**Background**

A maker of rack storage arrays needs a hot-swap tray for one 2.5-inch drive. Twenty-four stand on edge across a 2U shelf. A technician swaps a failed drive from the cold aisle while the array runs. The maker needs 200,000 a year. It is a mid-priced product, but with 24 to a shelf, unit cost counts.

**Goals**

- Remove and fit without tools. Release with a pinch of 10 N at most; the handle then springs out.
- Shut with 20 N at most against the connector's 25 N.
- The handle drives at least the last 3 mm. Opened 30° or more, it leaves the drive unplugged in the bay to spin down, then serves as grip.
- Bear 50 N at the grip, even with a jammed drive.
- Cool a 9 W drive at 15 K air rise, losing 20 Pa at most.
- Screen the front: openings 6 mm across at most. Earth to the neighbour every 10 mm or closer, before the connector mates.
- Show two backplane lamps at the front.
- Empty mass 160 g at most.

**Constraints**

Tray lying flat; heights from its underside, depths from the bay's front.

- Drives to SFF-8201, 7 to 15 mm thick, screwed from below or the sides. Base 1.5 mm up, centreline 1.45 mm left of the bay's; connector end at 158.6, 197.1 or 209.6 mm.
- Bay mouth 81.5 mm wide, pitch 16.8 mm, backplane at 220 mm.
- Left bay wall: hole 10 long, 7 high, from 5 mm deep, centred 8.25 up.
- Right bay wall: rib 2 high, 1.5 proud, 14.1 up, from 40 mm deep; it must stop an inverted tray.
- Lamps 2 mm high, at 213.5 mm, 38.55 left of centre, 8.7 and 14.1 up.
- Front within 88 mm, handle open or shut; 30 mm projection at most when shut.
- Moulded plastics UL 94 V-0. Room for warning and part labels.
- The maker has an assembly line and suppliers for moulding, die casting, machining, stamping, springs, fasteners, cables and electronics.

## Design

**Fifteen millimetres of drive in a 16.8 mm pitch**

Height decides the structure. A 15 mm drive with its base 1.5 mm up reaches 16.5 mm, which leaves 0.3 mm to the neighbour. Everything under the drive, screw heads included, must fit in 1.5 mm.

A moulded floor could be made that thin, but the neighbour needs metal to earth against, so it would want a second sheet. I choose a folded tray of 0.6 mm galvanised steel with seats embossed 0.9 mm high: 0.6 + 0.9 = 1.5. The countersunk heads sink into the seats, flush with the floor. Sheet of 0.8 mm would add about 34 g to tray and screen, and take an estimated 139 g past the 160 g limit.

Twelve seats give the three drive positions. An M3 x 3.5 screw enters the drive 2 mm from below. Sideways the pocket is 70.1 mm for a 69.85 mm drive, between 0.7 mm collars in the left wall and blocks on the right rail. The blocks put the drive 1.45 mm off centre, as the backplane asks.

The steel walls stand at ±37.8 mm and the body ends at ±40.25 mm. The 2.45 mm on each side goes to PC-ABS rails, which slide in the bay. The left one also gives light a way forward. Each rail slides 3 mm under seven tabs lanced from the wall, and a peg snaps in to keep it there. No screws are needed. The right rail has a 2.2 mm groove for the bay's rib; an inverted tray brings the other rail, which has no groove there, to the rib.

**Unplugging without pulling**

A plain pull handle fails at once, since the connector alone takes 25 N and the hand may give 20 N. The hole in the bay's left wall invites a lever, so I put its pivot 8 mm inside the mouth's left edge. The finger post is 48 mm from the pivot.

The cam has three working points. With the handle open, its lug lies within the mouth and its heel stands out, so the tray stops 4.2 mm short of home. On shutting, the lug enters the hole and pulls on the 5 mm web in front of it. Its tip passes the bay's wall 5.6 mm behind the pivot, and the web ends 4.7 mm behind it, so the lug goes in with 0.9 mm to spare. Its lever is about 10.5 mm at most, so the connector costs the hand 25 x 10.5 / 48 = 5.5 N. On opening, the heel pushes on the bay's front and unplugs the drive. A throw of 3.7 mm would leave only 2.8 mm at 30°, hence the 4.2 mm. At 36° a tooth meets a pad in the housing, and the handle becomes a grip.

A jammed drive is the worst load: 50 x 48 / 8 = 300 N at the heel, so 350 N on the pivot. A post held only in 0.6 mm sheet would fold it over. I stake a steel post into the floor and hold its top in the housing's roof as well. A rib runs from there to a tenon in the tall part of the left wall. Between those supports the drilled 4.2 mm post sees about 160 MPa, which cold-headed C10C carries, with its yield near 300 MPa.

The handle's arm is 5.6 by 9.2 mm, cored from both faces, with a section modulus of about 46 mm³. The 50 N at the post gives 50 x 37 / 46 = 40 MPa. At the handle's far end it gives about 70 MPa, beyond the yield of plain polycarbonate, so the handle is PBT-GF30.

For the latch I first consider a flexing arm moulded with the handle. At 20 mm long, 1.5 mm thick and 3 mm of travel it strains 1.5 x 1.5 x 3 / 20² = 1.7%, too much for glass-filled PBT time after time. So a separate PA6 latch slides on a 2 mm pin. Its claw overlaps a keeper rib in the housing by about 1.9 mm and can be drawn 3 mm. The coil spring is about 1.05 N/mm: 2.0 N fitted, 5.2 N fully drawn. The user pinches the tab toward the post, so the release force doesn't pull on the tray. A torsion spring of about 22 N mm then swings the handle out some 9°, until the heel touches.

**Air, earth and light through the same front**

The drive's 9 W at 15 K needs 9 / (1.2 x 1005 x 15) = 0.5 l/s. Behind the housing stands a steel shield with 40 ports of 4.4 x 3.1 mm. That is 533 mm², or 40% of the body's section. The handle's honeycomb is much tighter, at about 135 mm², because bar, arm and latch take the rest of the face. The air runs through it at 3.7 m/s.

For earthing, foam gasket would rub along the neighbour at every swap. I use ten stainless fingers, 0.08 mm thick, at 7.6 mm pitch. They rise to 17.3 mm, so the neighbour presses them 0.5 mm. Each is an arch with its tip sunk in a slot of the shield, so it has no free end to snag.

Lamps on the tray itself would need a circuit and a connector. Two clear polycarbonate pipes in the left rail bring the backplane's light forward instead, one under the cam and one over it, to 1.5 mm dots in the nose.

**Making and joining**

At 200,000 a year, tray, shield and finger strip come from progressive dies. That asks for bend radii the strip can take and webs wider than the sheet is thick. The plastics are injection moulded: the housing opens downward, with windows above its hooks so that blades can form the barbs; the rails are drawn sideways; handle and latch part on their middle planes. The post is headed, drilled, tapped and plated. Springs are coiled, labels die-cut. The guide pin, the M2.5 pivot screw and the two 3 x 10 thread-forming screws are bought.

Assembly starts with staking the post into the tray. The finger strip is staked to the shield, which drops on two seats. Latch, coil spring and pin go into the handle. Torsion spring and handle drop on the post in plain view, and the handle is turned toward shut to wind the spring. The housing snaps on over them and takes its three screws. The pipes are pressed into the left rail, both rails slide on, and the labels follow: a warning on the housing, a part label inside the left wall.

**Against the brief**

- Release, 10 N: to be tested. The spring gives 5.2 N; friction comes on top. Whether the handle then springs out against the lug's friction needs a trial too.
- Shutting, 20 N: to be tested. I estimate 10 N with latch and fingers.
- Driven travel and opening: met, with 4.2 mm at the full 36°. Less 0.1 mm for the hub's play, that gives 4.2 - 8 x tan 6° - 0.1 = 3.3 mm at 30°. That this parts every contact is to be tested with the backplane's connector.
- 50 N at the grip: to be tested. Arm and post carry it, but I expect the sheet round the post's foot and the tenon's edge to yield locally, leaving some 0.04 mm of set. If repeated pulls add to it, the floor needs a doubler round the foot, and the torsion spring, only 0.2 mm above the floor, one turn less to make room. At the handle's far end 50 N may bring its worst corner to 0.8 of its strength. The housing can take such loads for a moment only.
- Air, 20 Pa: to be tested with thinner drives, missed with a 15 mm one. I estimate 15 Pa in the grille alone, the price of a handle across the whole front. A 15 mm drive leaves only 0.9 mm of air below it and a 3.6 mm lane on its right, so the air passes that drive at 0.5 l/s / (3.6 x 15 + 0.9 x 70 mm²) = 4.3 m/s. That costs another 11 Pa, 26 Pa in all before friction and the rail's blocks, which narrow the lane. A wider grille won't cure that lane, and the brief sets the drive's place. Question to the buyer: may a 15 mm drive take more than 20 Pa, or warm its air by more than 15 K?
- Screen, 6 mm: met in the vents (4.9 mm) and finger slots (5.7 mm), missed at the seams. A 0.5 mm slit about 14 mm tall remains between shield and wall on each side, and the plastic rails leave about 3 mm unscreened between wall and bay. The shield needs side flanges touching the tray's walls, and the walls need spring fingers through the rails to the bay's metal, each leaving gaps of 6 mm at most. The flanges' bends crowd the shield's outermost ports, and the flanges must press on the walls yet slip past their tops as the shield drops in; the fingers add drag, must pass the light pipes and mustn't catch in the hole of the bay's left wall. The model below still lacks both flanges and fingers, and can't be released without them.
- Earth: met at 7.6 mm pitch. The fingers enter the bay 38 mm before home, but an empty neighbouring bay needs a blank to touch; a tray without a drive serves as one.
- Lamps: the path is there; brightness is to be tested.
- Mass, 160 g: met by the 139 g estimate, to be weighed.
- Drives: met from below for all. Side screws enter 2.0 to 2.3 mm, too deep for some 7 mm drives, which are screwed from below.
- Bay: body 80.5 mm wide, rails ending at 216 mm. Small nibs bring the width to 81.5 mm, so the mouth has no nominal play there; the fit needs a gauge bay. An inverted tray meets the rib with its rail's tapered end. The tip overlaps the rib by 0.2 mm, and not at all once the tray shifts 0.5 mm aside, so a push can wedge it past. The left rail needs a square end at the rib's height; how hard a push that resists is to be tested.
- Front: met, 85 mm shut, the heel reaching 43.5 mm from centre when open; projection 16 mm.
- V-0: every moulded grade has the rating, but not yet shown for the thinnest walls. The UL cards must cover 0.8 mm in the honeycomb and 0.95 mm over the light pipes.
- Labels: met, with room for 62 x 11.6 mm and 37 x 7.5 mm.
- Tools: met, none needed to fit or remove the tray.
- Unit cost: not costed; pieces and tooling must be priced before release.

The tray's own weak place is beside the cam, where the walls drop to 2.4 mm. I estimate 156 MPa there if someone leans 50 N on the front of a half-drawn tray. DX51D has no guaranteed yield strength, so I can't say that it holds; the tray needs a grade that has one, such as S250GD with 250 MPa.

design.py (build123d, millimetres) builds the pieces and their assembly, and ends with product, the parts list, where each made piece names the folder of its shop programs. Its other words: bodies: what moves as one, the first standing still; joins: how the copies of a body hold; joints: a tree, each at 0 in the pose drawn; after: joints that move first; holds_by: the pair that keeps a setting, or hand, or load; flexible: thin and springy; stops: copies that meet at the end of a range; springs: their two ends; order: each copy with the way it comes from, and how far; show: about six seconds of the product at work; set: formed after fitting; part_of: the larger machine; yearly: how many are made in a year; spec: the ratings, loads, sizes and flows of such a product; tools: tool points with their payload. Part 1 of 2:

FILE: design.py
"""Hot-swap carrier for one 2.5-inch drive. x runs across, y from the front face to the connector, z up from the floor."""
from math import radians, sqrt, tan

from build123d import *


# Envelope
WIDTH, BODY, HEIGHT, LENGTH = 85, 80.5, 16.5, 218
MID = HEIGHT / 2
WALL, EDGE_R = 1.5, 0.5
PLAY = 0.2  # between pieces that turn, slide or snap together
DRAFT, PIN_DRAFT, SHUT_OFF = 1, 0.6, 3
SLOPE, SHUT_SLOPE = tan(radians(DRAFT)), tan(radians(SHUT_OFF))

# The bay, of the maker's own sizes: its front meets the ear, and the cam works on the web between that front and a hole 10 x 7
BAY_Y, BAY_WEB = 8, 5

# Drive pocket for a 2.5-inch drive, SFF-8201: countersunk M3 screws below (undercut head, 1.2 high) or at the sides (ISO 7046), in three positions
TRAY_IN, POCKET, COLLAR_H = 37.2, 70.1, 0.7  # the drive lies between the right rail's blocks and collars in the left wall
DRIVE_X = POCKET / 2 + COLLAR_H - TRAY_IN
SCREW_ACROSS, SCREW_ALONG, SCREW_UP, SCREW_HOLE, SCREW_HEAD = 61.72, 76.6, 3, 3.3, 6.4
SCREW_CONE, RIGHT_SINK = (SCREW_HEAD - SCREW_HOLE) / 2, 0.7  # M3 x 3.5 below, x 6 on the left and x 8 on the right enter 2 to 2.3
SCREW_Y = [y + step for y in (76, 114.5, 127) for step in (0, SCREW_ALONG)]

# Tray
SHEET, BEND_R = 0.6, 0.5
TRAY_OUT, FLOOR_X = TRAY_IN + SHEET, TRAY_IN - BEND_R
SIDE_TOP, SIDE_LEAD, CORNER_R = 15.3, 2, 0.6
SIDE_START, SIDE_LOW = 8.4, 2.4
SIDE_RAMP = [(SIDE_START, SIDE_LOW), (13, SIDE_LOW), (24.5, 5), (39.5, SIDE_TOP)]  # the walls run under the cam and carry the housing
# Behind the cam the left wall rises to a mortise; the housing's tenon stands in it and passes on the pivot's thrust
TENON_Y, TENON_Z, UNDER_CAM, UNDER_ROOF, MORTISE_R = (32, 37), 11.3, 4.8, 14.7, 0.3
MORTISE_Y, MORTISE_Z = (TENON_Y[0] - PLAY / 2, TENON_Y[1] + PLAY / 2), TENON_Z - MORTISE_R - PLAY
MORTISE = [(25.5, UNDER_CAM), (27, UNDER_ROOF), (MORTISE_Y[0], UNDER_ROOF), *[(y, MORTISE_Z) for y in MORTISE_Y], (MORTISE_Y[1], UNDER_ROOF)]
LEFT_RAMP = [*SIDE_RAMP[:2], (15, UNDER_CAM), *MORTISE, (38.5, UNDER_ROOF), SIDE_RAMP[-1]]
APRON = [(-19, SIDE_START), (-25, 2.5), (-FLOOR_X, 2.5), (-FLOOR_X, SIDE_START)]  # the floor under the nose
SEAT_D, SEAT_H, SEAT_HOLE = 5.7, 0.9, 4.5  # a countersunk M3 head sinks into the hole until it is flush with the floor
SEATS = [(DRIVE_X + side * SCREW_ACROSS / 2, y) for side in (-1, 1) for y in SCREW_Y]
SIDE_SCREW_Z = SHEET + SEAT_H + SCREW_UP
VENT, VENT_R = (4, 7.5), 1.5
VENT_MID, VENT_X, VENT_Y, VENT_PITCH, VENT_ROWS, WIDE_ROWS = -2, 5, 82.3, (6.5, 11.7), 11, (1, 2, 5, 7, 8)
VENTS = [(VENT_MID + side * (VENT_X + column * VENT_PITCH[0]), VENT_Y + row * VENT_PITCH[1])
         for row in range(VENT_ROWS) for column in range(4 if row in WIDE_ROWS else 3) for side in (-1, 1)]
BEADS, BEAD_W, BEAD_R, BEAD_H = [((3, 212), 46), ((-24, 206.5), 6)], 2.5, 1, 0.6
REAR_HOLES, REAR_HOLE_D = [(-31, 213.5), (-24.5, 213.5), (31, 213.5)], 2.5
FIXING_X, FIXING_Y, FIXING_D, FIXING_L = 29.5, 24.5, 3, 10  # two more seats take the housing's screws
FIXING_HEAD = (5.5, 1.65)  # as ISO 7046
FIXING_HOLE = 3.8  # in the shield's foot: it clears the head's cone, which bears on the tray alone
FIXINGS = [(-FIXING_X, FIXING_Y), (FIXING_X, FIXING_Y)]
CATCH, CATCH_H = (12.2, 2.6), 2.2  # bridges for the housing's hooks
LANCE_L, LANCE_H = 5.5, 1.7  # tabs of the walls, under which the rails slide
LANCE_REACH = LANCE_L - (sqrt(2) - 1) * LANCE_H
LANCES = [*[(y, SIDE_SCREW_Z, 4) for y in (44, 104, 176)], *[(y, 11.4, 2.6) for y in (58, 121, 166, 211)]]  # root, height, width

# Pivot post, the handle's axle: a knurled foot, a base under the hub, a neck through the housing
AXLE_D, AXLE_L, AXLE_HOLE, AXLE_SINK = 4.2, 14, 4, 0.3
BASE_D, NECK_D = 5.2, 3.6
PIVOT_THREAD, PIVOT_SCREW_L, TAP_L, TAP_DRILL, TAP_DRILL_L = 2.5, 5, 5.8, 2.05, 7.3

# Rails: each is laid on its wall SLIDE behind its place, and pushed forward until its peg snaps in
RAIL, LEDGE, LEDGE_LEAD, SLIDE = BODY / 2 - TRAY_OUT, LANCE_H - SHEET, 0.3, 3
RAIL_END, RAIL_LEAD = 224, (5, 0.8)  # the ends lead the tray into the bay
LIP_Z, LIP_Y = SIDE_TOP + PLAY, (57, 212)
BLOCK, BLOCK_R, BLOCK_H = (8, 6), 1, TRAY_OUT - DRIVE_X - POCKET / 2
BLOCK_WINDOW_X, BLOCK_WINDOW_TOP = 35.5, SIDE_SCREW_Z + BLOCK[1] / 2 + 0.3
BLOCK_WINDOWS = [(first - BLOCK[0] / 2 - 0.3, last + BLOCK[0] / 2 + 0.3 + SLIDE)
                 for first, last in ([SCREW_Y[i] for i in pair] for pair in ((0, 0), (2, 4), (1, 1), (3, 5)))]
SNAP_Y, SNAP_Z, SNAP_ARM, SNAP_GAP, SNAP_D = 94, 4, (12, 3), 1, 2.6
GROOVE_Y = 46  # the right rail's groove takes a rib of the bay, which stops a carrier that is upside down
NIB, NIB_D, NIB_H = (42, 15), 2.4, 0.5

# Light pipes: the tips lie in the nose
PIPE, PIPE_END, PIPE_JOG = (1.4, 2), RAIL_END - 3, (4, 10)
LAMP_X, LAMP_D, LAMP_Z = -37.6, 1.5, (3.8, HEIGHT - 3.8)
CHANNEL_Z, PIPE_RISE = (8.7, 14.1), ((25.5, 38.5), (39, 52))  # clear of the side screws and the lances
CHANNEL = (PIPE[0] + PLAY / 2, PIPE[1] + PLAY)
PIPE_X = -TRAY_OUT - CHANNEL[0] / 2
KEY, KEY_Y = (3, 1.4), 109.5  # both keys lie in one pocket of the rail
PINCH_Y, PINCH_R, PINCH = (70, 145, 200), 0.5, 0.04  # crush ribs keep the pipes in the loose rail

# Housing
MOUTH_Y, REAR_Y, ROOF = 8, 38, HEIGHT - WALL
RAIL_Y = REAR_Y + 0.3
PIVOT, NOSE_R, NOSE_WALL, EAR_Y = Vector(-32.7, 12.5), 15.1, 2, 7.4
FACET, NOSE_END = [(-26.2, 0), (-22.6, 1), (-22.6, 0)], [(-26, NOSE_WALL), (-24.5, 0.95), (-24.5, -1)]
WINDOW, WINDOW_X, WINDOW_Y = (6.6, 3.1), 23.2, 13.45
HOOK_Y = WINDOW_Y + WINDOW[1] / 2
HOOK_FOOT, HOOK_CATCH, HOOK_T, HOOK_LEAN = SHEET + PLAY, CATCH_H - 0.25, (1.1, 1.4), 0.15
BARB, BARB_W = 0.8, 4.4
CATCH_Y = HOOK_Y - PLAY - CATCH[1] / 2
SINK_D, SINK_Z = 6.4, 15
BOSS_D, BOSS_Z = 8.8, AXLE_L - 2  # the pivot post's end is sunk into the boss
NOTCH_Y, NOTCH_Z = 3.4, 11.6  # the ear is open for the cam's heel
EAR_PAD = [(-WIDTH / 2, EAR_Y), (0.7 - WIDTH / 2, BAY_Y + NOTCH_Z * SLOPE), (-BODY / 2, BAY_Y + NOTCH_Z * SLOPE)]  # stops on the bay's front
KEEPER_X, KEEPER_T, KEEPER_RAMP = 36.2, 2, 1.2
STOP, STOP_L = (3.5, 3), 14  # the left screw's boss has a pad that stops the open handle, and a gusset
FIXING_BOSS, FIXING_PILOT, RIB, GUSSET_Z = 5.6, 2.5, 1.2, 6.3
REAR_NOTCH = (58, 0.7)
LABEL, LABEL_Y, LABEL_R, FILM = (62, 11.6), 28, 1.2, 0.1
PART_LABEL, PART_LABEL_AT = (37, 7.5), (94.5, 10.8)

# Handle; heights count from its middle plane
OPEN, HANDLE_Y, HANDLE_R, TIP_X = 36, 7.6, NOSE_R + 0.3, -23.1
WAIST, WAIST_FLARE, BAR, BAR_PROUD, GRILLE_Y = (-14.7, 6.6), 5.2, 2, 0.8, 2.6
CELLS, CELL_PITCH, CELL_WEB, CELL_X, CELL_Z, RIM = 8, (3.75, 2.8), 0.8, -15.3, 3.05, 1.3
POST, POST_X, POST_L, FLARE = (2.5, 10), 15.3, 8, (4.3, 5)
TAB_WINDOW, TAB_WINDOW_H = (28, 34.4), 10.6
ARM_FRONT, ARM_REAR, ARM_H, ARM_RIB, CAM_H = -4.2, 1.4, 4.6, 1.8, 3  # from the pivot
ARM_ELBOW, ARM_SLOT, ARM_ROOT, ROOT_R = [(14.9, ARM_FRONT), (14.4, -5.9)], (6.2, 17), 29, 1.2
ARM_KNEE = [(19.4, -5.2), (19.4, 1.4), (17.4, 2.9), (13.2, ARM_REAR)]
HUB_D, HUB_BORE, HUB_BLEND = 7.6, AXLE_D + PLAY, [(6.5, ARM_REAR), (1.7, 3.3)]
# Heel and tooth are laid out as they stand with the handle open; the heel has then pushed the carrier EJECT out
EJECT, THROAT, HEEL_R, TOOTH_R, TIP_R = 4.2, 6.4, 10.8, 13, 0.4
HEEL_Y = BAY_Y + EJECT - PIVOT.Y
HEEL = [Vector(p).rotate(Axis.Z, OPEN) for p in ((-THROAT, HEEL_Y), (-HEEL_R, HEEL_Y), (-HEEL_R, HEEL_Y - 1.4), (-8, -6))]
TOOTH = [Vector(p).rotate(Axis.Z, OPEN) for p in ((0, THROAT), (0, TOOTH_R))]
# The shut lug takes up the hub's play and holds the ear on the bay's front
LUG_X, LUG_Y = -WIDTH / 2 - PIVOT.X, BAY_Y + BAY_WEB - PIVOT.Y - PLAY / 2
LUG = [(LUG_X, 6), (LUG_X, LUG_Y), (-THROAT, LUG_Y)]
CAM_CORES, CAM_CORE_D = [(-3.2, -6), (1, -5.6), (-6, 4.4)], 2
TONGUE, TONGUE_LEAD = (9, 11.6), 2.4  # centres the shut handle between floor and roof
BLIND_Y, CORING, CORING_TOP = 3.6, (-16.4, 5.5), 1.5  # a core pin from below
PIN_D, PIN_L, PIN_Y, PIN_SEAT, KNURL_D, END_WALL = 2, 25, 4.7, 3, 2.15, 2  # the knurl grips in the tongue only
PIN_X, PIN_HOLE = WIDTH / 2 - PIN_L, PIN_D + PLAY
LATCH_ROOM = (PIN_X + PIN_SEAT, WIDTH / 2 - END_WALL)

# Latch
TAB, TAB_L, TAB_H = (31, 33.8), 6.6, 10
TRAVEL = TAB[0] - TAB_WINDOW[0]
SLIDER_X, PLATE, PLATE_H, BARREL_H = 27.8, (WALL + 0.25, 3.1), 12.6, 5.4
CLAW_X, CLAW_REACH, CLAW_Y = (33.4, KEEPER_X - 0.3), 38.1, (MOUTH_Y + KEEPER_T + 0.15, 14.4)
COIL_WIRE, COIL_D, COIL_TURNS, COIL_FREE = 0.35, 3.1, 6, 9.2
COIL_L = SLIDER_X - LATCH_ROOM[0]

# Handle spring: one leg bears on the tray's left wall, the other on the handle's stud
WIRE, SPRING_R, SPRING_PITCH, SPRING_Z, PRELOAD = 0.6, 3.1, 0.65, 1.1, 70
SPRING_START, SPRING_WRAP, LEG, STUD_D = 190, 1160, (6.6, 7.5), 2.2
SPRING_RISE = SPRING_PITCH * SPRING_WRAP / 360
STUD = PIVOT + Vector(SPRING_R + (WIRE + STUD_D) / 2, LEG[1] - 2).rotate(Axis.Z, SPRING_START + SPRING_WRAP)

# EMI spring and shield; both paths are the middle of the sheet, as (y, z)
STRIP, STRIP_R, FINGER_R = 0.08, BEND_R + SHEET, 0.3
FINGERS, FINGER_PITCH, FINGER_W, FINGER_ROOT, TIP_W, TIP_Y = 10, 7.6, 5.4, 39.4, 3.2, 49.4
FINGER_X = [(i - (FINGERS - 1) / 2) * FINGER_PITCH for i in range(FINGERS)]
COMB_W, SHIELD_W = 2 * FINGER_X[-1] + FINGER_W, 2 * FLOOR_X
SHIELD_Y, SHIELD_TOP, FOOT_Z = REAR_Y + STRIP, 16, 2 * SHEET + SEAT_H
SHIELD_PATH = [(19.5, 1.5 * SHEET), (SHIELD_Y + SHEET / 2, 1.5 * SHEET),
               (SHIELD_Y + SHEET / 2, SHIELD_TOP - SHEET / 2), (56, SHIELD_TOP - SHEET / 2)]
REST_X, REST_Y, REST_R = TRAY_OUT - 0.1, (44, 48), 0.4  # the flange's ends reach over the tray's walls
FINGER_PATH = [(REAR_Y + STRIP / 2, 10), (REAR_Y + STRIP / 2, 15.85), (46, 17.3), (52.1, 15.28)]
FINGER_PRELOAD = 3  # degrees; the fingers press on the flange
SLOT_L, SLOT_Y, END_SLOT_W = 2.8, 51.2, 3.6
SLOTS = [(x, FINGER_W if abs(x) < FINGER_X[-1] else END_SLOT_W) for x in FINGER_X]
PORT, PORT_WEB, PORT_Z, PORT_COLUMNS = (4.4, 3.1), 0.75, 8.3, 14
PORTS = [((column - (PORT_COLUMNS - 1) / 2) * (PORT[0] + PORT_WEB), PORT_Z + row * (PORT[1] + PORT_WEB))
         for row in (-1, 0, 1) for column in range(PORT_COLUMNS) if row < 1 or 0 < column < PORT_COLUMNS - 1]
PIP_X, PIP_Z, PIP_D, PIP_H, PIP_HOLE, PIP_HEAD = 33.9, 12.2, 2, 0.35, 2.1, 2.7
BAND_Z, BAND_EAR = 13.7, 31.3

ON_END = (Align.CENTER, Align.CENTER, Align.MIN)


def slab(x, y, z):
    """A box between three pairs of limits."""
    return Solid.make_box(x[1] - x[0], y[1] - y[0], z[1] - z[0], Plane((x[0], y[0], z[0])))


def formed(path, thickness, radius, width):
    """Sheet bent along a path of (y, z), centred on x = 0."""
    with BuildPart() as sheet:
        with BuildSketch(Plane.YZ):
            with BuildLine():
                FilletPolyline(path, radius=radius + thickness / 2)
            trace(line_width=thickness)
        extrude(amount=width / 2, both=True)
    return sheet.part


def emboss(size, radius, height):
    """A raised flat with walls at 45 degrees, standing on z = 0."""
    with BuildPart() as form:
        with BuildSketch():
            if radius < min(size) / 2:
                RectangleRounded(size[0] + 2 * height, size[1] + 2 * height, radius + height)
            else:
                Circle(radius + height)
        extrude(amount=height, taper=45)
    return form.part


def seat():
    return emboss((SEAT_D, SEAT_D), SEAT_D / 2, SEAT_H)


def bridge(size, height):
    """A raised strip along x with ramps at 45 degrees, standing on z = 0."""
    with BuildPart() as form:
        with BuildSketch(Plane.XZ):
            Trapezoid(size[0], height, 45, align=(Align.CENTER, Align.MIN))
        extrude(amount=size[1] / 2, both=True)
    return form.part


def lance(width):
    """A tab that steps out of a sheet at 45 degrees and runs on along x; the sheet lies under z = 0."""
    with BuildPart() as tab:
        with BuildSketch(Plane.XZ.offset(-width / 2)):
            knee = SHEET * (sqrt(2) - 1) / 2
            Polygon((-knee, -SHEET), (knee, -SHEET), (LANCE_H + knee, LEDGE), (LANCE_REACH, LEDGE), (LANCE_REACH, LANCE_H),
                    (LANCE_H - knee, LANCE_H), (-knee, 0), align=None)
        extrude(amount=width)
    return tab.part


def make_tray():
    forms = [(seat(), SEATS + FIXINGS),
             (bridge(CATCH, CATCH_H), [(-WINDOW_X, CATCH_Y), (WINDOW_X, CATCH_Y)]),
             *[(emboss((length, BEAD_W), BEAD_R, BEAD_H), [at]) for at, length in BEADS]]
    with BuildPart() as tray:
        # Channel; each wall tapers at the front and has a lead-in at the rear
        with BuildSketch(Plane.XZ.offset(-LENGTH)):
            with BuildLine():
                x = TRAY_IN + SHEET / 2
                FilletPolyline((-x, SIDE_TOP), (-x, SHEET / 2), (x, SHEET / 2), (x, SIDE_TOP), radius=BEND_R + SHEET / 2)
            trace(line_width=SHEET)
        extrude(amount=LENGTH - SIDE_START)
        with BuildPart(mode=Mode.INTERSECT):
            for side, ramp, corners in ((-1, LEFT_RAMP, MORTISE), (1, SIDE_RAMP, [])):
                with BuildSketch(Plane.YZ) as wall:
                    Polygon((SIDE_START, 0), (LENGTH, 0), (LENGTH, SIDE_TOP), *ramp[::-1], align=None)
                    fillet(wall.vertices().sort_by_distance((LENGTH, SIDE_TOP))[0], SIDE_LEAD)
                    for corner in corners:
                        fillet(wall.vertices().sort_by_distance(corner)[0], MORTISE_R)
                extrude(amount=side * WIDTH)
        with BuildSketch() as apron:
            Polygon(*APRON[::-1], align=None)
            fillet(apron.vertices().group_by(Axis.Y)[0], CORNER_R)
        extrude(amount=SHEET)
        # Each form is raised on one face and sunk into the other
        for form, places in forms:
            add([Pos(x, y, SHEET) * form for x, y in places])
            add([Pos(x, y) * form for x, y in places], mode=Mode.SUBTRACT)
        # Vents and holes
        with BuildSketch():
            with Locations(VENTS):
                RectangleRounded(*VENT, VENT_R)
            for places, d in ((SEATS + FIXINGS, SEAT_HOLE), (REAR_HOLES, REAR_HOLE_D), ([PIVOT], AXLE_HOLE)):
                with Locations(places):
                    Circle(d / 2)
        extrude(amount=FOOT_Z, mode=Mode.SUBTRACT)
        with Locations(PIVOT):
            Cone(AXLE_HOLE / 2 + AXLE_SINK, AXLE_HOLE / 2, AXLE_SINK, align=ON_END, mode=Mode.SUBTRACT)
        # Collars for the side screws on the left, windows for the rail's blocks on the right
        for d, mode in ((SCREW_HOLE + SHEET, Mode.ADD), (SCREW_HOLE, Mode.SUBTRACT)):
            with BuildSketch(Plane.YZ.offset(-TRAY_OUT)):
                with Locations([(y, SIDE_SCREW_Z) for y in SCREW_Y]):
                    Circle(d / 2)
            extrude(amount=SHEET + COLLAR_H, mode=mode)
        with BuildSketch(Plane.YZ.offset(BLOCK_WINDOW_X)):
            for start, end in BLOCK_WINDOWS:
                with Locations(((start + end) / 2, 0)):
                    RectangleRounded(end - start, 2 * BLOCK_WINDOW_TOP, CORNER_R)
        extrude(amount=TRAY_OUT - BLOCK_WINDOW_X, mode=Mode.SUBTRACT)
        # Both walls: a hole for the rail's peg and two rows of lances
        with BuildSketch(Plane.YZ):
            with Locations((SNAP_Y, SNAP_Z)):
                Circle((SNAP_D + PLAY) / 2)
            for y, z, width in LANCES:
                with Locations((y + LANCE_L / 2, z)):
                    Rectangle(LANCE_L, width)
        extrude(amount=TRAY_OUT, both=True, mode=Mode.SUBTRACT)
        add([Plane((side * TRAY_OUT, y, z), (0, 1, 0), (side, 0, 0)) * lance(width) for side in (-1, 1) for y, z, width in LANCES])
    return tray.part

def rail_bar(front):
    """What both rails share, behind the outline `front` of (y, z); x = 0 lies on the tray's wall and +x points outward."""
    lead, drop = RAIL_LEAD
    length, width = SNAP_ARM
    with BuildPart() as rail:
        with BuildSketch(Plane.YZ):
            Polygon(*front, (RAIL_END - lead, 0), (RAIL_END, drop), (RAIL_END, HEIGHT - drop), (RAIL_END - lead, HEIGHT), (RAIL_Y, HEIGHT), align=None)
        extrude(amount=RAIL)
        with BuildSketch():
            Polygon((RAIL, RAIL_END - lead), (RAIL, RAIL_END), (RAIL - drop, RAIL_END), align=None)
        extrude(amount=HEIGHT, mode=Mode.SUBTRACT)
        add(slab((-SHEET, 0), LIP_Y, (LIP_Z, HEIGHT)))
        with BuildSketch(Plane.YZ.offset(RAIL)):
            with Locations(NIB):
                Circle(NIB_D / 2)
        extrude(amount=NIB_H, taper=45)
        # Each lance comes through a window, and a ledge with a lead-in slides under it without play
        for y, z, tab in LANCES:
            start, edge, end = y - SLIDE - 0.3, y + LANCE_REACH - SLIDE + 0.3, y + LANCE_REACH + 0.5
            with BuildSketch(Plane.XY.offset(z)):
                Polygon((0, start), (RAIL, start), (RAIL, end), (LEDGE, end), (LEDGE, edge + 0.8), (LEDGE - LEDGE_LEAD, edge), (0, edge), align=None)
            extrude(amount=max(tab + PLAY, CHANNEL_Z[1] - CHANNEL_Z[0] - CHANNEL[1]) / 2, both=True, mode=Mode.SUBTRACT)
        # Snap arm; its peg drops into the wall and keeps the rail from sliding back
        arm, low, high = (SNAP_Y + width / 2 - length, SNAP_Y + width / 2), SNAP_Z - width / 2, SNAP_Z + width / 2
        add(slab((0, RAIL), (arm[0], arm[1] + SNAP_GAP), (low - SNAP_GAP, high + SNAP_GAP)), mode=Mode.SUBTRACT)
        add(slab((0, LEDGE), arm, (low, high)))
        with BuildSketch(Plane.YZ):
            with Locations((SNAP_Y, SNAP_Z)):
                Circle(SNAP_D / 2)
        extrude(amount=-SHEET)
    return rail.part

def side_screw_holes(head):
    """Countersunk M3 clearance holes through a rail, the heads' tops at x = `head`; SFF-8201"""
    with BuildPart() as holes:
        for y in SCREW_Y:
            with BuildSketch(Plane((0, y, SIDE_SCREW_Z))):
                r, rim = SCREW_HOLE / 2, SCREW_HEAD / 2
                Polygon((head + 1, 0), (head + 1, rim + SLOPE), (head, rim), (head - SCREW_CONE, r), (-BLOCK_H, r + BLOCK_H * SLOPE), (-BLOCK_H, 0), align=None)
            revolve(axis=Axis((0, y, SIDE_SCREW_Z), (1, 0, 0)))
    return holes.part


def rail_groove(z, start, depth):
    return slab(depth, (start, RAIL_END), (z - CHANNEL[1] / 2, z + CHANNEL[1] / 2))


def right_coring():
    return slab((0, CHANNEL[0]), (0, RAIL_END - RAIL_LEAD[0]), (MID, CHANNEL_Z[0] + CHANNEL[1] / 2))


def make_right_rail():
    with BuildPart() as rail:
        add(rail_bar([(RAIL_Y, ROOF), (RAIL_Y - ROOF * SHUT_SLOPE, 0)]))
        # Blocks reach through the wall and fill the room beside the drive
        with BuildSketch(Plane((0, 0, SIDE_SCREW_Z), (0, 1, 0), (-1, 0, 0))):
            with Locations([(y, 0) for y in SCREW_Y]):
                RectangleRounded(*BLOCK, BLOCK_R)
        extrude(amount=BLOCK_H, taper=DRAFT)
        add([side_screw_holes(RAIL - RIGHT_SINK), right_coring(), rail_groove(CHANNEL_Z[1], GROOVE_Y, (LEDGE, RAIL))], mode=Mode.SUBTRACT)
    return rail.part


def key_at(n):
    """The middle of the key of the lower (0) or upper (1) pipe, as (y, z); each points toward the other pipe."""
    return KEY_Y, CHANNEL_Z[n] + (1 - 2 * n) * (PIPE[1] + KEY[1]) / 2


def pipe_side(n, room=0):
    """A light pipe and its key seen from the side, with `room` round them."""
    start, end = PIPE_RISE[n]
    with BuildSketch() as side:
        with BuildLine():
            FilletPolyline((0, LAMP_Z[n]), (start, LAMP_Z[n]), (end, CHANNEL_Z[n]), (RAIL_END, CHANNEL_Z[n]), radius=10)
        trace(line_width=PIPE[1] + room)
        with Locations(key_at(n)):
            Rectangle(KEY[0] + 2 * room, KEY[1] + 4 * room)
    return side.sketch


def light_channels():
    """The pipes' channels in the left rail, with their crush ribs"""
    with BuildPart() as channels:
        with BuildSketch(Plane.YZ):
            add([pipe_side(n, PLAY) for n in (0, 1)])
            with Locations([(y, z + side * (PIPE[1] / 2 + PINCH_R - PINCH)) for y in PINCH_Y for z in CHANNEL_Z for side in (-1, 1)]):
                Circle(PINCH_R, mode=Mode.SUBTRACT)
        extrude(amount=CHANNEL[0])
    return channels.part


def make_left_rail():
    # It runs on under the housing's roof and covers the pipes above and below the cam
    start, end, slot = BAY_Y + 1, PIVOT.Y + TOOTH_R - 1, CAM_H + 2 * PLAY
    front = [(RAIL_Y, ROOF - PLAY), (start, ROOF - PLAY), (start, MID + slot), (end, MID + slot), (end, MID - slot), (start, MID - slot), (start, 0)]
    with BuildPart() as rail:
        add(rail_bar(front))
        add([side_screw_holes(RAIL), light_channels(), *[rail_groove(z, PIPE_END + 0.3, (0, RAIL)) for z in CHANNEL_Z]], mode=Mode.SUBTRACT)
    return mirror(rail.part, Plane.YZ)


PIPE_PLAN = [(LAMP_X, NOSE_WALL + 0.3), (LAMP_X, PIPE_JOG[0]), (PIPE_X, PIPE_JOG[1]), (PIPE_X, PIPE_END)]


def light_pipe(n):
    """Runs from a backplane lamp along the left rail to a round tip in the nose."""
    with BuildPart() as pipe:
        with BuildSketch(Plane.YZ):
            add(pipe_side(n))
        extrude(amount=BODY, both=True)
        with BuildSketch():
            with BuildLine():
                FilletPolyline(PIPE_PLAN, radius=15)
            trace(line_width=PIPE[0])
        extrude(amount=HEIGHT, mode=Mode.INTERSECT)
        with BuildSketch(Plane.XZ.offset(-LAMP_Z[n] * SLOPE)):
            with Locations((LAMP_X, LAMP_Z[n])):
                Circle(LAMP_D / 2)
        extrude(amount=LAMP_Z[n] * SLOPE - PIPE_PLAN[0][1])
        chamfer(pipe.edges().sort_by(Axis.Y)[0], PLAY)
    return pipe.part


def make_lower_light_pipe():
    return light_pipe(0)


def make_upper_light_pipe():
    return light_pipe(1)


def housing_room():
    """The housing's inside, open below, at the mouth, at the rear and on the left."""
    inner, ear = BODY / 2 - WALL, WALL - WIDTH / 2
    with BuildPart() as room:
        with BuildSketch():
            Polygon((ear, RAIL_Y + 1), (ear, NOSE_WALL), *NOSE_END, (inner, NOSE_END[-1][1]), (inner, RAIL_Y + 1), align=None)
        extrude(amount=ROOF, taper=DRAFT)
        fillet(room.edges().group_by(Axis.Z)[-1], EDGE_R)
        with BuildSketch(Plane.YZ.offset(PIVOT.X)):
            with Locations((NOTCH_Y, 0)):
                Trapezoid(REAR_Y, NOTCH_Z, 90 - SHUT_OFF, align=Align.MIN)
        extrude(amount=-WIDTH / 2)
    return room.part


def housing_rear():
    """What lies behind the housing's walls, whose ends lean for the mould's shut-off."""
    with BuildPart() as rear:
        with BuildSketch(Plane.YZ):
            Polygon((REAR_Y - ROOF * SHUT_SLOPE, 0), (LENGTH, 0), (LENGTH, HEIGHT), (REAR_Y, HEIGHT), (REAR_Y, ROOF), align=None)
        extrude(amount=WIDTH, both=True)
    return rear.part


def housing_body():
    """The housing's outside, with the nose that the handle swings round."""
    with BuildPart() as body:
        with BuildSketch():
            with Locations(PIVOT):
                Circle(NOSE_R)
            with Locations((-WIDTH / 2, 0)):
                Rectangle(WIDTH, MOUTH_Y, align=Align.MIN, mode=Mode.INTERSECT)
                Rectangle(WIDTH / 2 + PIVOT.X, EAR_Y, align=Align.MIN)
            Polygon(*FACET, align=None, mode=Mode.SUBTRACT)
            Polygon(*EAR_PAD[::-1], (PIVOT.X, EAR_Y), (PIVOT.X, MOUTH_Y), (BODY / 2, MOUTH_Y), (BODY / 2, RAIL_Y + 1), (-BODY / 2, RAIL_Y + 1), align=None)
        extrude(amount=HEIGHT, taper=DRAFT)
        fillet(body.edges().group_by(Axis.Z)[-1], 0.3)
    return body.part


def lamp_holes():
    with BuildPart() as holes:
        with BuildSketch(Plane.XZ):
            with Locations([(LAMP_X, z) for z in LAMP_Z]):
                Circle(LAMP_D / 2 + 0.1)
        extrude(amount=-NOSE_WALL - 0.5)
    return holes.part


def hook_width(z):
    return WINDOW[0] - 2 * (ROOF - z) * SHUT_SLOPE


def make_housing():
    roof = Plane((0, 0, ROOF), (1, 0, 0), (0, 0, -1))
    with BuildPart() as housing:
        add(housing_body())
        add(housing_room(), mode=Mode.SUBTRACT)
        # Keeper for the latch; its flank carries on the claw's ramp, and it stands on the tray's wall
        for z, lean in ((SIDE_LOW, 0), (ROOF, 0.15)):
            with BuildSketch(Plane((KEEPER_X, MOUTH_Y + z * SLOPE, z))):
                rear = KEEPER_T - lean * 2 / 3
                Polygon((KEEPER_RAMP - 2 * lean, 0), (3, 0), (3, rear), (-lean, rear), align=None)
        loft()
        # Pivot boss and screw bosses
        for places, d, foot in (([PIVOT], BOSS_D, BOSS_Z), (FIXINGS, FIXING_BOSS, FOOT_Z)):
            with Locations(Plane.XY.offset(foot)), Locations(places):
                Cone(d / 2, d / 2 + (ROOF - foot) * SLOPE * PIN_DRAFT, ROOF - foot, align=ON_END)
        # Low ribs stiffen the roof; two of them tie the pivot boss to the stop, and one to the tenon
        with BuildSketch(roof):
            with Locations((0, -FIXING_Y)):
                Rectangle(2 * FIXING_X, RIB)
            with Locations([(x, 2 - REAR_Y) for x, _ in FIXINGS]):
                Rectangle(RIB, REAR_Y - 3 - PIVOT.Y, align=(Align.CENTER, Align.MIN))
            with Locations((PIVOT.X + 0.1, -FIXING_Y)):
                Rectangle(RIB, FIXING_Y - PIVOT.Y, align=Align.MIN)
            with Locations((PLAY - TRAY_IN, -TENON_Y[1])):
                Rectangle(RIB, TENON_Y[1] - PIVOT.Y, align=Align.MIN)
        extrude(amount=ROOF - BOSS_Z - 0.3, taper=PIN_DRAFT)
        with BuildSketch(roof):
            with Locations((-TRAY_OUT, -TENON_Y[1])):
                Rectangle(SHEET + PLAY + RIB, TENON_Y[1] - TENON_Y[0], align=Align.MIN)
        extrude(amount=ROOF - TENON_Z, taper=PIN_DRAFT)
        add(housing_rear(), mode=Mode.SUBTRACT)
        # The pad that the cam's tooth meets when the handle is open, and the gusset behind it
        for z, length, width in ((FOOT_Z + 1, *STOP), (ROOF, STOP[0], STOP[1] + 0.3)):
            with BuildSketch(Plane((PIVOT.X + (MID - z) * SLOPE * PIN_DRAFT, FIXING_Y, z))):
                Rectangle(length, width, align=(Align.MIN, Align.CENTER))
        loft()
        for z, length, width in ((GUSSET_Z, FIXING_BOSS / 2 + 1, RIB - 0.2), (ROOF, STOP_L, RIB)):
            with BuildSketch(Plane((-FIXING_X, FIXING_Y, z))):
                Rectangle(length, width, align=(Align.MIN, Align.CENTER))
        loft()
        # Gusset that keeps the keeper's wall from spreading
        with BuildSketch(roof):
            with Locations((FIXING_X, -FIXING_Y)):
                Rectangle(BODY / 2 - FIXING_X - 0.5, RIB, align=(Align.MIN, Align.CENTER))
        extrude(amount=ROOF - GUSSET_Z, taper=PIN_DRAFT)
        # Hooks, moulded through the windows above them
        for x in (-WINDOW_X, WINDOW_X):
            for z, y, t in ((HOOK_FOOT, HOOK_Y - HOOK_LEAN, HOOK_T[0]), (ROOF, HOOK_Y, HOOK_T[1])):
                with BuildSketch(Plane((x, y, z))):
                    Rectangle(hook_width(z), t, align=(Align.CENTER, Align.MIN))
            loft()
            with BuildSketch(Plane.YZ.offset(x)):
                y, top = HOOK_Y - HOOK_LEAN, HOOK_CATCH
                Polygon((y, HOOK_FOOT), (y + 0.5, HOOK_FOOT), (y + 0.5, top), (y - BARB, top), (y - BARB, top - 0.3), align=None)
            extrude(amount=BARB_W / 2, both=True)
        # Top face: windows, label recess, notch over the EMI spring, the screw's sink
        with BuildSketch(Plane.XY.offset(ROOF)):
            with Locations((-WINDOW_X, WINDOW_Y), (WINDOW_X, WINDOW_Y)):
                Rectangle(*WINDOW)
            with Locations((0, REAR_Y)):
                Rectangle(REAR_NOTCH[0], 2 * REAR_NOTCH[1])
        extrude(amount=WALL, mode=Mode.SUBTRACT)
        with BuildSketch(Plane.XY.offset(HEIGHT)):
            with Locations((0, LABEL_Y)):
                RectangleRounded(LABEL[0] + 0.6, LABEL[1] + 0.6, LABEL_R + 0.3)
        extrude(amount=-1.5 * FILM, mode=Mode.SUBTRACT)
        with Locations((PIVOT.X, PIVOT.Y, SINK_Z)):
            Cone(SINK_D / 2 - 0.2, SINK_D / 2, HEIGHT - SINK_Z, align=ON_END, mode=Mode.SUBTRACT)
        with Locations(PIVOT):
            Cylinder((NECK_D + PLAY) / 2, HEIGHT, align=ON_END, mode=Mode.SUBTRACT)
            Cylinder((AXLE_D + PLAY) / 2, AXLE_L, align=ON_END, mode=Mode.SUBTRACT)
        with BuildSketch(Plane.XY.offset(FOOT_Z)):
            with Locations(FIXINGS):
                Circle(FIXING_PILOT / 2)
        extrude(amount=ROOF - FOOT_Z, taper=PIN_DRAFT, mode=Mode.SUBTRACT)
        add(lamp_holes(), mode=Mode.SUBTRACT)
    return housing.part


def handle_grille():
    """The recesses above and below the handle's bar, and the honeycomb behind them."""
    (left, right), (pitch, rise) = WAIST, CELL_PITCH
    peak = (rise**2 + pitch**2 / 4) / (2 * rise)
    with BuildSketch() as cell:
        Polygon((0, peak), (-pitch / 2, rise - peak), (-pitch / 2, peak - rise), (0, -peak), (pitch / 2, peak - rise), (pitch / 2, rise - peak), align=None)
        offset(amount=-CELL_WEB / 2, kind=Kind.INTERSECTION)
    outline = [(left, BAR), (right, BAR), (right + WAIST_FLARE, MID), (right + WAIST_FLARE, MID + 1), (left - WAIST_FLARE, MID + 1), (left - WAIST_FLARE, MID)]
    with BuildPart() as grille:
        with BuildSketch(Plane.XZ.offset(-GRILLE_Y)):
            Polygon(*outline, align=None)
        extrude(amount=GRILLE_Y + BAR_PROUD, taper=-DRAFT)
        # The first cell of each row stops short of the arm behind it
        for cells, end in ((range(1), BLIND_Y), (range(1, CELLS), HANDLE_Y)):
            with BuildSketch(Plane.XZ.offset(-GRILLE_Y)):
                with Locations([(CELL_X + pitch * (i - row / 2), CELL_Z + rise * row) for row in (0, 1) for i in cells]):
                    add(cell.sketch)
                with Locations((0, (BAR + 0.1 + MID - RIM) / 2)):
                    Rectangle(WIDTH, MID - RIM - BAR - 0.1, mode=Mode.INTERSECT)
                Polygon(*outline, align=None, mode=Mode.INTERSECT)
            extrude(amount=GRILLE_Y - end, taper=0.5)
        mirror(about=Plane.XY)
    return grille.part


def handle_pockets():
    """The coring behind the handle's bar and post, and the latch's room"""
    right, top = WAIST[1] + 2, MID - RIM
    with BuildPart() as pockets:
        with BuildSketch(Plane.XZ.offset(-HANDLE_Y)):
            half = [(PIVOT.X + ARM_ROOT + 0.5, BAR - 1.2), (right, BAR - 1.2), (right + WAIST_FLARE, top), (PIN_X, top)]
            Polygon(*[(x, -z) for x, z in half], *half[::-1], align=None)
            with Locations((LATCH_ROOM[0], 0)):
                Rectangle(LATCH_ROOM[1] - LATCH_ROOM[0], 2 * top, align=(Align.MIN, Align.CENTER))
        extrude(amount=HANDLE_Y - WALL, taper=DRAFT)
        with BuildSketch(Plane.XZ.offset(-WALL)):
            with Locations((POST_X - 1.2, 0)):
                SlotOverall(4, 1.8, rotation=90)
        extrude(amount=3, taper=SHUT_OFF)
    return pockets.part


def root_coring():
    with BuildPart() as pin:
        with BuildSketch(Plane.XY.offset(-MID)):
            with Locations(CORING):
                Circle(CAM_CORE_D / 2)
        extrude(amount=MID + CORING_TOP, taper=PIN_DRAFT)
    return pin.part


def tab_window():
    return slab(TAB_WINDOW, (0, WALL), (-TAB_WINDOW_H / 2, TAB_WINDOW_H / 2))


def pin_hole():
    with BuildPart() as hole:
        with BuildSketch(Plane.YZ.offset(WIDTH / 2)):
            with Locations((PIN_Y, 0)):
                Circle(PIN_HOLE / 2)
        extrude(amount=PIN_SEAT - PIN_L)
        with BuildSketch(Plane.YZ.offset(WIDTH / 2)):
            with Locations((PIN_Y, 0)):
                Circle(PIN_D / 2)
        extrude(amount=-PIN_L - 0.2)
    return hole.part

def make_handle():
    """z = 0 is the middle plane."""
    at_pivot = Plane(PIVOT)
    with BuildPart() as handle:
        # Face bar, swelling a little at the waist
        with BuildSketch():
            Polygon((TIP_X, 0), (WAIST[0] - WAIST_FLARE - 0.3, 0), (WAIST[0], -BAR_PROUD), (WAIST[1], -BAR_PROUD),
                    (WAIST[1] + WAIST_FLARE + 0.3, 0), (WIDTH / 2, 0), (WIDTH / 2, HANDLE_Y), (TIP_X, HANDLE_Y), align=None)
        extrude(amount=MID, both=True)
        front = handle.edges().filter_by_position(Axis.Y, -BAR_PROUD, 0)
        fillet(front.group_by(Axis.Z)[0] + front.group_by(Axis.Z)[-1] + [front.sort_by(Axis.X)[-1]], EDGE_R)
        with BuildSketch(Plane.YZ):
            Polygon((HANDLE_Y, 0), (HANDLE_Y - MID * SLOPE, -MID), (MOUTH_Y, -MID), (MOUTH_Y, MID), (HANDLE_Y - MID * SLOPE, MID), align=None)
        extrude(amount=WIDTH, both=True, mode=Mode.SUBTRACT)
        # Its left end sweeps round the nose
        with BuildSketch(Plane(PIVOT, (1, 0, 0), (0, -1, 0))):
            Polygon((0, -MID), (HANDLE_R + MID * SLOPE, -MID), (HANDLE_R, 0), (HANDLE_R + MID * SLOPE, MID), (0, MID), align=None)
        revolve(axis=Axis(PIVOT, (0, 0, 1)), mode=Mode.SUBTRACT)
        # Pinch post with its flare
        with BuildSketch(Plane.XZ):
            with Locations((POST_X, 0)):
                RectangleRounded(*POST, 0.5)
        extrude(amount=POST_L, taper=DRAFT)
        flare, depth = FLARE
        for y, reach, half in ((0.5, flare, POST[1] / 2 - 0.2), (-depth, 1, POST[1] / 2 - 1)):
            with BuildSketch(Plane.XZ.offset(-y)):
                with Locations((POST_X, 0)):
                    Ellipse(reach, half)
                    Rectangle(2 * flare, POST[1], align=(Align.MIN, Align.CENTER), mode=Mode.SUBTRACT)
        loft()
        # Cam plate with heel, lug and stop tooth, and the ribbed arm that ties it to the bar
        back = HANDLE_Y - PIVOT.Y - 0.3
        with BuildSketch(at_pivot) as cam:
            Polygon(*HEEL, (3, -7), (13, ARM_FRONT + 0.5), (13, 1), (6, 1), (2.5, 4.6), *TOOTH, *LUG, align=None)
            for corners, radius in (([TOOTH[0]], 4 * ROOT_R), ((LUG[-1], HEEL[0]), 1.5 * ROOT_R), ((HEEL[1], LUG[1], TOOTH[1]), TIP_R)):
                fillet([cam.vertices().sort_by_distance(at)[0] for at in corners], radius)
        extrude(amount=CAM_H, both=True)
        with BuildSketch(at_pivot):
            Polygon((HANDLE_R + 1, back), (ARM_ROOT, back), (HANDLE_R + 3, 1), (HANDLE_R + 1, 1), align=None)
        extrude(amount=BAR, both=True)
        with BuildSketch(at_pivot) as arm:
            Polygon((0, ARM_FRONT), *ARM_ELBOW, *ARM_KNEE, *HUB_BLEND, align=None)
            for corner, radius in ((ARM_ELBOW[0], ROOT_R), (ARM_KNEE[-1], 5 * ROOT_R), (HUB_BLEND[0], 4 * ROOT_R)):
                fillet(arm.vertices().sort_by_distance(corner)[0], radius)
            Circle(HUB_D / 2)
        extrude(amount=ARM_H, both=True, taper=DRAFT)
        # The hub ends under the pivot boss, and arm and cam are cored from both sides
        add(slab((-WIDTH, PIVOT.X + BOSS_D / 2 + 2 * PLAY), (0, REAR_Y), (BOSS_Z - PLAY - MID, MID)), mode=Mode.SUBTRACT)
        for side in (-1, 1):
            with BuildSketch(Plane(PIVOT + Vector(0, 0, side * ARM_H), (1, 0, 0), (0, 0, -side))):
                with Locations((sum(ARM_SLOT) / 2, -side * (ARM_FRONT + ARM_REAR) / 2)):
                    SlotOverall(ARM_SLOT[1] - ARM_SLOT[0], ARM_REAR - ARM_FRONT - 2 * ARM_RIB)
                with Locations([(x, -side * y) for x, y in CAM_CORES]):
                    Circle(CAM_CORE_D / 2)
            extrude(amount=ARM_H - 1.2, taper=DRAFT, mode=Mode.SUBTRACT)
        add(root_coring(), mode=Mode.SUBTRACT)
        with BuildSketch(at_pivot):
            Circle(HUB_BORE / 2)
        extrude(amount=ARM_H, both=True, taper=-PIN_DRAFT, mode=Mode.SUBTRACT)
        # Stud for the spring's leg
        with Locations((STUD.X, STUD.Y, -CAM_H)):
            length = MID - CAM_H - SPRING_Z
            Cone(STUD_D / 2 - 0.05, STUD_D / 2 - 0.05 + length * SLOPE, length, align=(Align.CENTER, Align.CENTER, Align.MAX))
        # Tongue with a lead-in
        gap = ROOF - SHEET - 2 * PLAY
        for y, height in ((HANDLE_Y - 0.3, gap), (TONGUE[0], gap - 0.1), (TONGUE[1], gap - 2 * TONGUE_LEAD)):
            with BuildSketch(Plane.XZ.offset(-y)):
                with Locations((PIN_X + PIN_SEAT / 2, (ROOF + SHEET) / 2 - MID)):
                    Rectangle(PIN_SEAT - 2 * (y - HANDLE_Y) * SLOPE, height)
        loft(ruled=True)
        add([handle_grille(), handle_pockets(), tab_window(), pin_hole()], mode=Mode.SUBTRACT)
    return handle.part

def make_latch():
    """z = 0 is the middle plane."""
    end = LATCH_ROOM[1] - 0.1
    with BuildPart() as latch:
        # Plate behind the window
        with BuildSketch():
            with Locations((SLIDER_X, PLATE[0])):
                Rectangle(end - SLIDER_X, PLATE[1] - PLATE[0], align=Align.MIN)
        extrude(amount=PLATE_H / 2, both=True, taper=DRAFT)
        # Tab, hollowed for the fingertip
        with BuildSketch() as tab:
            with BuildLine():
                Polyline((TAB[1], -0.5), (TAB[1], PLATE[1] - 0.5), (TAB[0], PLATE[1] - 0.5), (TAB[0], -TAB_L), (TAB[1], -TAB_L), (TAB[1], 1.2 - TAB_L))
                SagittaArc((TAB[1], 1.2 - TAB_L), (TAB[1], -0.5), 0.6)
            make_face()
            fillet(tab.vertices().group_by(Axis.Y)[0], EDGE_R)
        extrude(amount=TAB_H / 2, both=True, taper=DRAFT)
        # Barrel on the guide pin, and the claw: a ramp to shut, a square face to hold
        with BuildSketch():
            back = HANDLE_Y - 0.05
            Polygon((SLIDER_X, PLATE[0]), (end, PLATE[0]), (end, back), (CLAW_X[1], back), (CLAW_X[1], CLAW_Y[0]), (CLAW_REACH, CLAW_Y[0]),
                    (CLAW_X[1] - 0.4, CLAW_Y[1]), (CLAW_X[0], CLAW_Y[1]), (CLAW_X[0], back), (SLIDER_X, back), align=None)
        extrude(amount=BARREL_H / 2, both=True, taper=DRAFT)
        with Locations(Plane.YZ.offset(end)):
            with Locations((PIN_Y, 0)):
                Hole(PIN_HOLE / 2)
    return latch.part


def make_latch_spring():
    with BuildPart() as spring:
        with BuildSketch():
            Circle(COIL_D / 2)
            Circle(COIL_D / 2 - COIL_WIRE, mode=Mode.SUBTRACT)
        extrude(amount=COIL_L)
    return spring.part


def make_handle_spring():
    """Torsion spring about z; its coil starts on +x, and shutting the handle winds it tighter."""
    with BuildPart() as spring:
        with BuildLine() as wire:
            coil = Helix(SPRING_PITCH, SPRING_RISE, SPRING_R)
            first = Line((SPRING_R, -LEG[0]), coil @ 0)
            PolarLine(coil @ 1, LEG[1], SPRING_WRAP + 90)
        with BuildSketch(Plane(first @ 0, z_dir=first % 0)):
            Circle(WIRE / 2)
        sweep(path=wire.wire(), is_frenet=True, transition=Transition.TRANSFORMED)
    return spring.part


def make_shield(staked=True):
    with BuildPart() as shield:
        add(formed(SHIELD_PATH, SHEET, BEND_R, SHIELD_W))
        with BuildSketch(Plane.XY.offset(SHIELD_TOP)):
            with Locations((0, REST_Y[0])):
                RectangleRounded(2 * REST_X, REST_Y[1] - REST_Y[0], REST_R, align=(Align.CENTER, Align.MIN))
        extrude(amount=-SHEET)
        ends = shield.edges().filter_by(Axis.Z).filter_by(lambda edge: edge.length < 2 * SHEET).group_by(Axis.Y)
        fillet(ends[0] + ends[-1], CORNER_R)
        # The foot nests on two of the tray's seats
        for z, mode in ((2 * SHEET, Mode.ADD), (SHEET, Mode.SUBTRACT)):
            add([Pos(x, y, z) * seat() for x, y in FIXINGS], mode=mode)
        with BuildSketch():
            for x, width in SLOTS:
                with Locations((x, SLOT_Y)):
                    RectangleRounded(width, SLOT_L, CORNER_R)
            with Locations(FIXINGS):
                Circle(FIXING_HOLE / 2)
        extrude(amount=HEIGHT, mode=Mode.SUBTRACT)
        with BuildSketch(Plane.XZ.offset(-SHIELD_Y)):
            with Locations(PORTS):
                RectangleRounded(*PORT, CORNER_R)
        extrude(amount=-SHEET, mode=Mode.SUBTRACT)
        # Half-sheared pips go through the EMI spring and are staked flat over it
        pip = [(SHIELD_Y, PIP_D, STRIP), (REAR_Y, PIP_HEAD, (PIP_H - STRIP) * (PIP_D / PIP_HEAD) ** 2)] if staked else [(SHIELD_Y, PIP_D, PIP_H)]
        for y, d, height in [*pip, (SHIELD_Y + SHEET, PIP_D, PIP_H)]:
            with BuildSketch(Plane.XZ.offset(-y)):
                with Locations((-PIP_X, PIP_Z), (PIP_X, PIP_Z)):
                    Circle(d / 2)
            extrude(amount=height, mode=Mode.SUBTRACT if y > SHIELD_Y else Mode.ADD)
    return shield.part


def make_emi_spring():
    with BuildPart() as spring:
        add(formed(FINGER_PATH, STRIP, STRIP_R, COMB_W))
        # Each finger is an arch from the shield's corner to a slot, in which its tip lies sunk and slides freely
        with BuildSketch() as comb:
            Rectangle(COMB_W, FINGER_ROOT, align=(Align.CENTER, Align.MIN))
            with Locations([(x, 0) for x in FINGER_X]):
                Rectangle(FINGER_W, TIP_Y, align=(Align.CENTER, Align.MIN))
                Rectangle(TIP_W, FINGER_PATH[-1][0], align=(Align.CENTER, Align.MIN))
            fillet(comb.vertices().filter_by_position(Axis.Y, REAR_Y, LENGTH), FINGER_R)
        extrude(amount=2 * HEIGHT, mode=Mode.INTERSECT)
        # The band clears the shield's vents; its ears sit on the pips
        with BuildSketch(Plane.XZ.offset(-REAR_Y)):
            RectangleRounded(2 * BAND_EAR, 2 * BAND_Z, CORNER_R)
            with Locations((-PIP_X, PIP_Z), (PIP_X, PIP_Z)):
                Circle(PIP_HOLE / 2)
        extrude(amount=-STRIP, mode=Mode.SUBTRACT)
    return spring.part


def film(size):
    with BuildPart() as label:
        with BuildSketch():
            RectangleRounded(*size, LABEL_R)
        extrude(amount=FILM)
    return label.part


def make_warning_label():
    return film(LABEL)


def make_part_label():
    return film(PART_LABEL)


AXLE_BODY = [(BASE_D / 2, SHEET), (BASE_D / 2, MID - ARM_H), (AXLE_D / 2, MID - ARM_H), (AXLE_D / 2, AXLE_L - 0.1), (AXLE_D / 2 - 0.1, AXLE_L),
             (NECK_D / 2, AXLE_L), (NECK_D / 2, SINK_Z - 0.1), (NECK_D / 2 - 0.1, SINK_Z), (0, SINK_Z)]
# The foot's straight knurl bites into the tray's hole and keeps the post from turning; it is drawn plain
AXLE_STAKE = [(0, 0), (AXLE_HOLE / 2 + AXLE_SINK, 0), (AXLE_HOLE / 2, AXLE_SINK), (AXLE_HOLE / 2, SHEET)]


def make_pivot_post(foot=AXLE_STAKE):
    """Its base stands on the floor, its foot is staked flush below, and the pivot screw tightens on its end"""
    with BuildPart() as post:
        with BuildSketch(Plane.XZ):
            Polygon(*foot, *AXLE_BODY, align=None)
        revolve(axis=Axis.Z)
        with Locations((0, 0, SINK_Z)):
            CounterBoreHole(TAP_DRILL / 2, PIVOT_THREAD / 2, TAP_L, TAP_DRILL_L)
    return post.part


def make_guide_pin():
    with BuildPart() as pin:
        Cylinder(PIN_D / 2, PIN_L, align=ON_END)
        # The knurl is raised from the shank, and is drawn plain at its mean diameter
        Cylinder(PIN_D / 2 + 0.01, PIN_SEAT, align=ON_END)
        chamfer(pin.edges().filter_by(GeomType.CIRCLE).sort_by(Axis.Z)[0], 0.3)
    return pin.part


def recess(d, z):
    """A screw's recess below z, drawn as a hexagon"""
    with BuildPart() as socket:
        with BuildSketch(Plane.XY.offset(z)):
            RegularPolygon(0.3 * d, 6, major_radius=False)
        extrude(amount=-0.9)
    return socket.part


def make_pivot_screw():
    """ISO 7380; the shank points to -z."""
    r, head, rim, top, height = PIVOT_THREAD / 2, 4.7, 0.3, 2, 1.4
    with BuildPart() as screw:
        with BuildSketch(Plane.XZ):
            with BuildLine():
                Polyline((top / 2, height), (0, height), (0, -PIVOT_SCREW_L), (r - 0.3, -PIVOT_SCREW_L), (r, 0.3 - PIVOT_SCREW_L), (r, 0),
                         (head / 2, 0), (head / 2, rim))
                SagittaArc((top / 2, height), (head / 2, rim), 0.15)
            make_face()
        revolve(axis=Axis.Z)
        add(recess(PIVOT_THREAD, height), mode=Mode.SUBTRACT)
    return screw.part


def make_housing_screw():
    """Countersunk; z = 0 is the top of its head, and the shank points to -z."""
    r, (head, height) = FIXING_D / 2, FIXING_HEAD
    with BuildPart() as screw:
        with BuildSketch(Plane.XZ):
            Polygon((0, 0), (0, -FIXING_L), (r - 0.4, -FIXING_L), (r, 0.4 - FIXING_L), (r, -height), (head / 2, head / 2 - r - height), (head / 2, 0), align=None)
        revolve(axis=Axis.Z)
        add(recess(FIXING_D, 0), mode=Mode.SUBTRACT)
    return screw.part


if __name__ == "__main__":
    housing_screw = make_housing_screw()
    assembly = Compound(children=[
        make_tray(),  # Tray-1
        Pos(-TRAY_OUT, 0, 0) * make_left_rail(),  # Left rail-1
        Pos(TRAY_OUT, 0, 0) * make_right_rail(),  # Right rail-1
        make_housing(),  # Housing-1
        make_shield(),  # Shield-1
        make_emi_spring(),  # EMI spring-1
        make_lower_light_pipe(),  # Lower light pipe-1
        make_upper_light_pipe(),  # Upper light pipe-1
        Pos(0, 0, MID) * make_handle(),  # Handle-1
        Pos(0, 0, MID) * make_latch(),  # Latch-1
        Location((PIN_X, PIN_Y, MID), (0, 90, 0)) * make_guide_pin(),  # Guide pin-1
        Location((LATCH_ROOM[0], PIN_Y, MID), (0, 90, 0)) * make_latch_spring(),  # Latch spring-1
        Location((PIVOT.X, PIVOT.Y, SPRING_Z), (0, 0, SPRING_START)) * make_handle_spring(),  # Handle spring-1
        Pos(PIVOT) * make_pivot_post(),  # Pivot post-1
        Pos(PIVOT.X, PIVOT.Y, SINK_Z) * make_pivot_screw(),  # Pivot screw, nylon patch-1
        *[Location((x, y, 0), (180, 0, 0)) * housing_screw for x, y in FIXINGS],  # Housing screw
        Pos(0, LABEL_Y, HEIGHT - 1.5 * FILM) * make_warning_label(),  # Warning label-1
        Plane.YZ.offset(-TRAY_IN) * Pos(PART_LABEL_AT) * make_part_label(),  # Part label-1
    ])

FIXED_LEG = PIVOT + Vector(SPRING_R, -LEG[0], SPRING_Z).rotate(Axis.Z, SPRING_START)
MOVING_LEG = PIVOT + Vector(SPRING_R, LEG[1], SPRING_Z + SPRING_RISE).rotate(Axis.Z, SPRING_START + SPRING_WRAP)

product = {
    "name": "Hot-swap 2.5-inch drive carrier",
    "yearly": 200000,
    "part_of": "storage array",
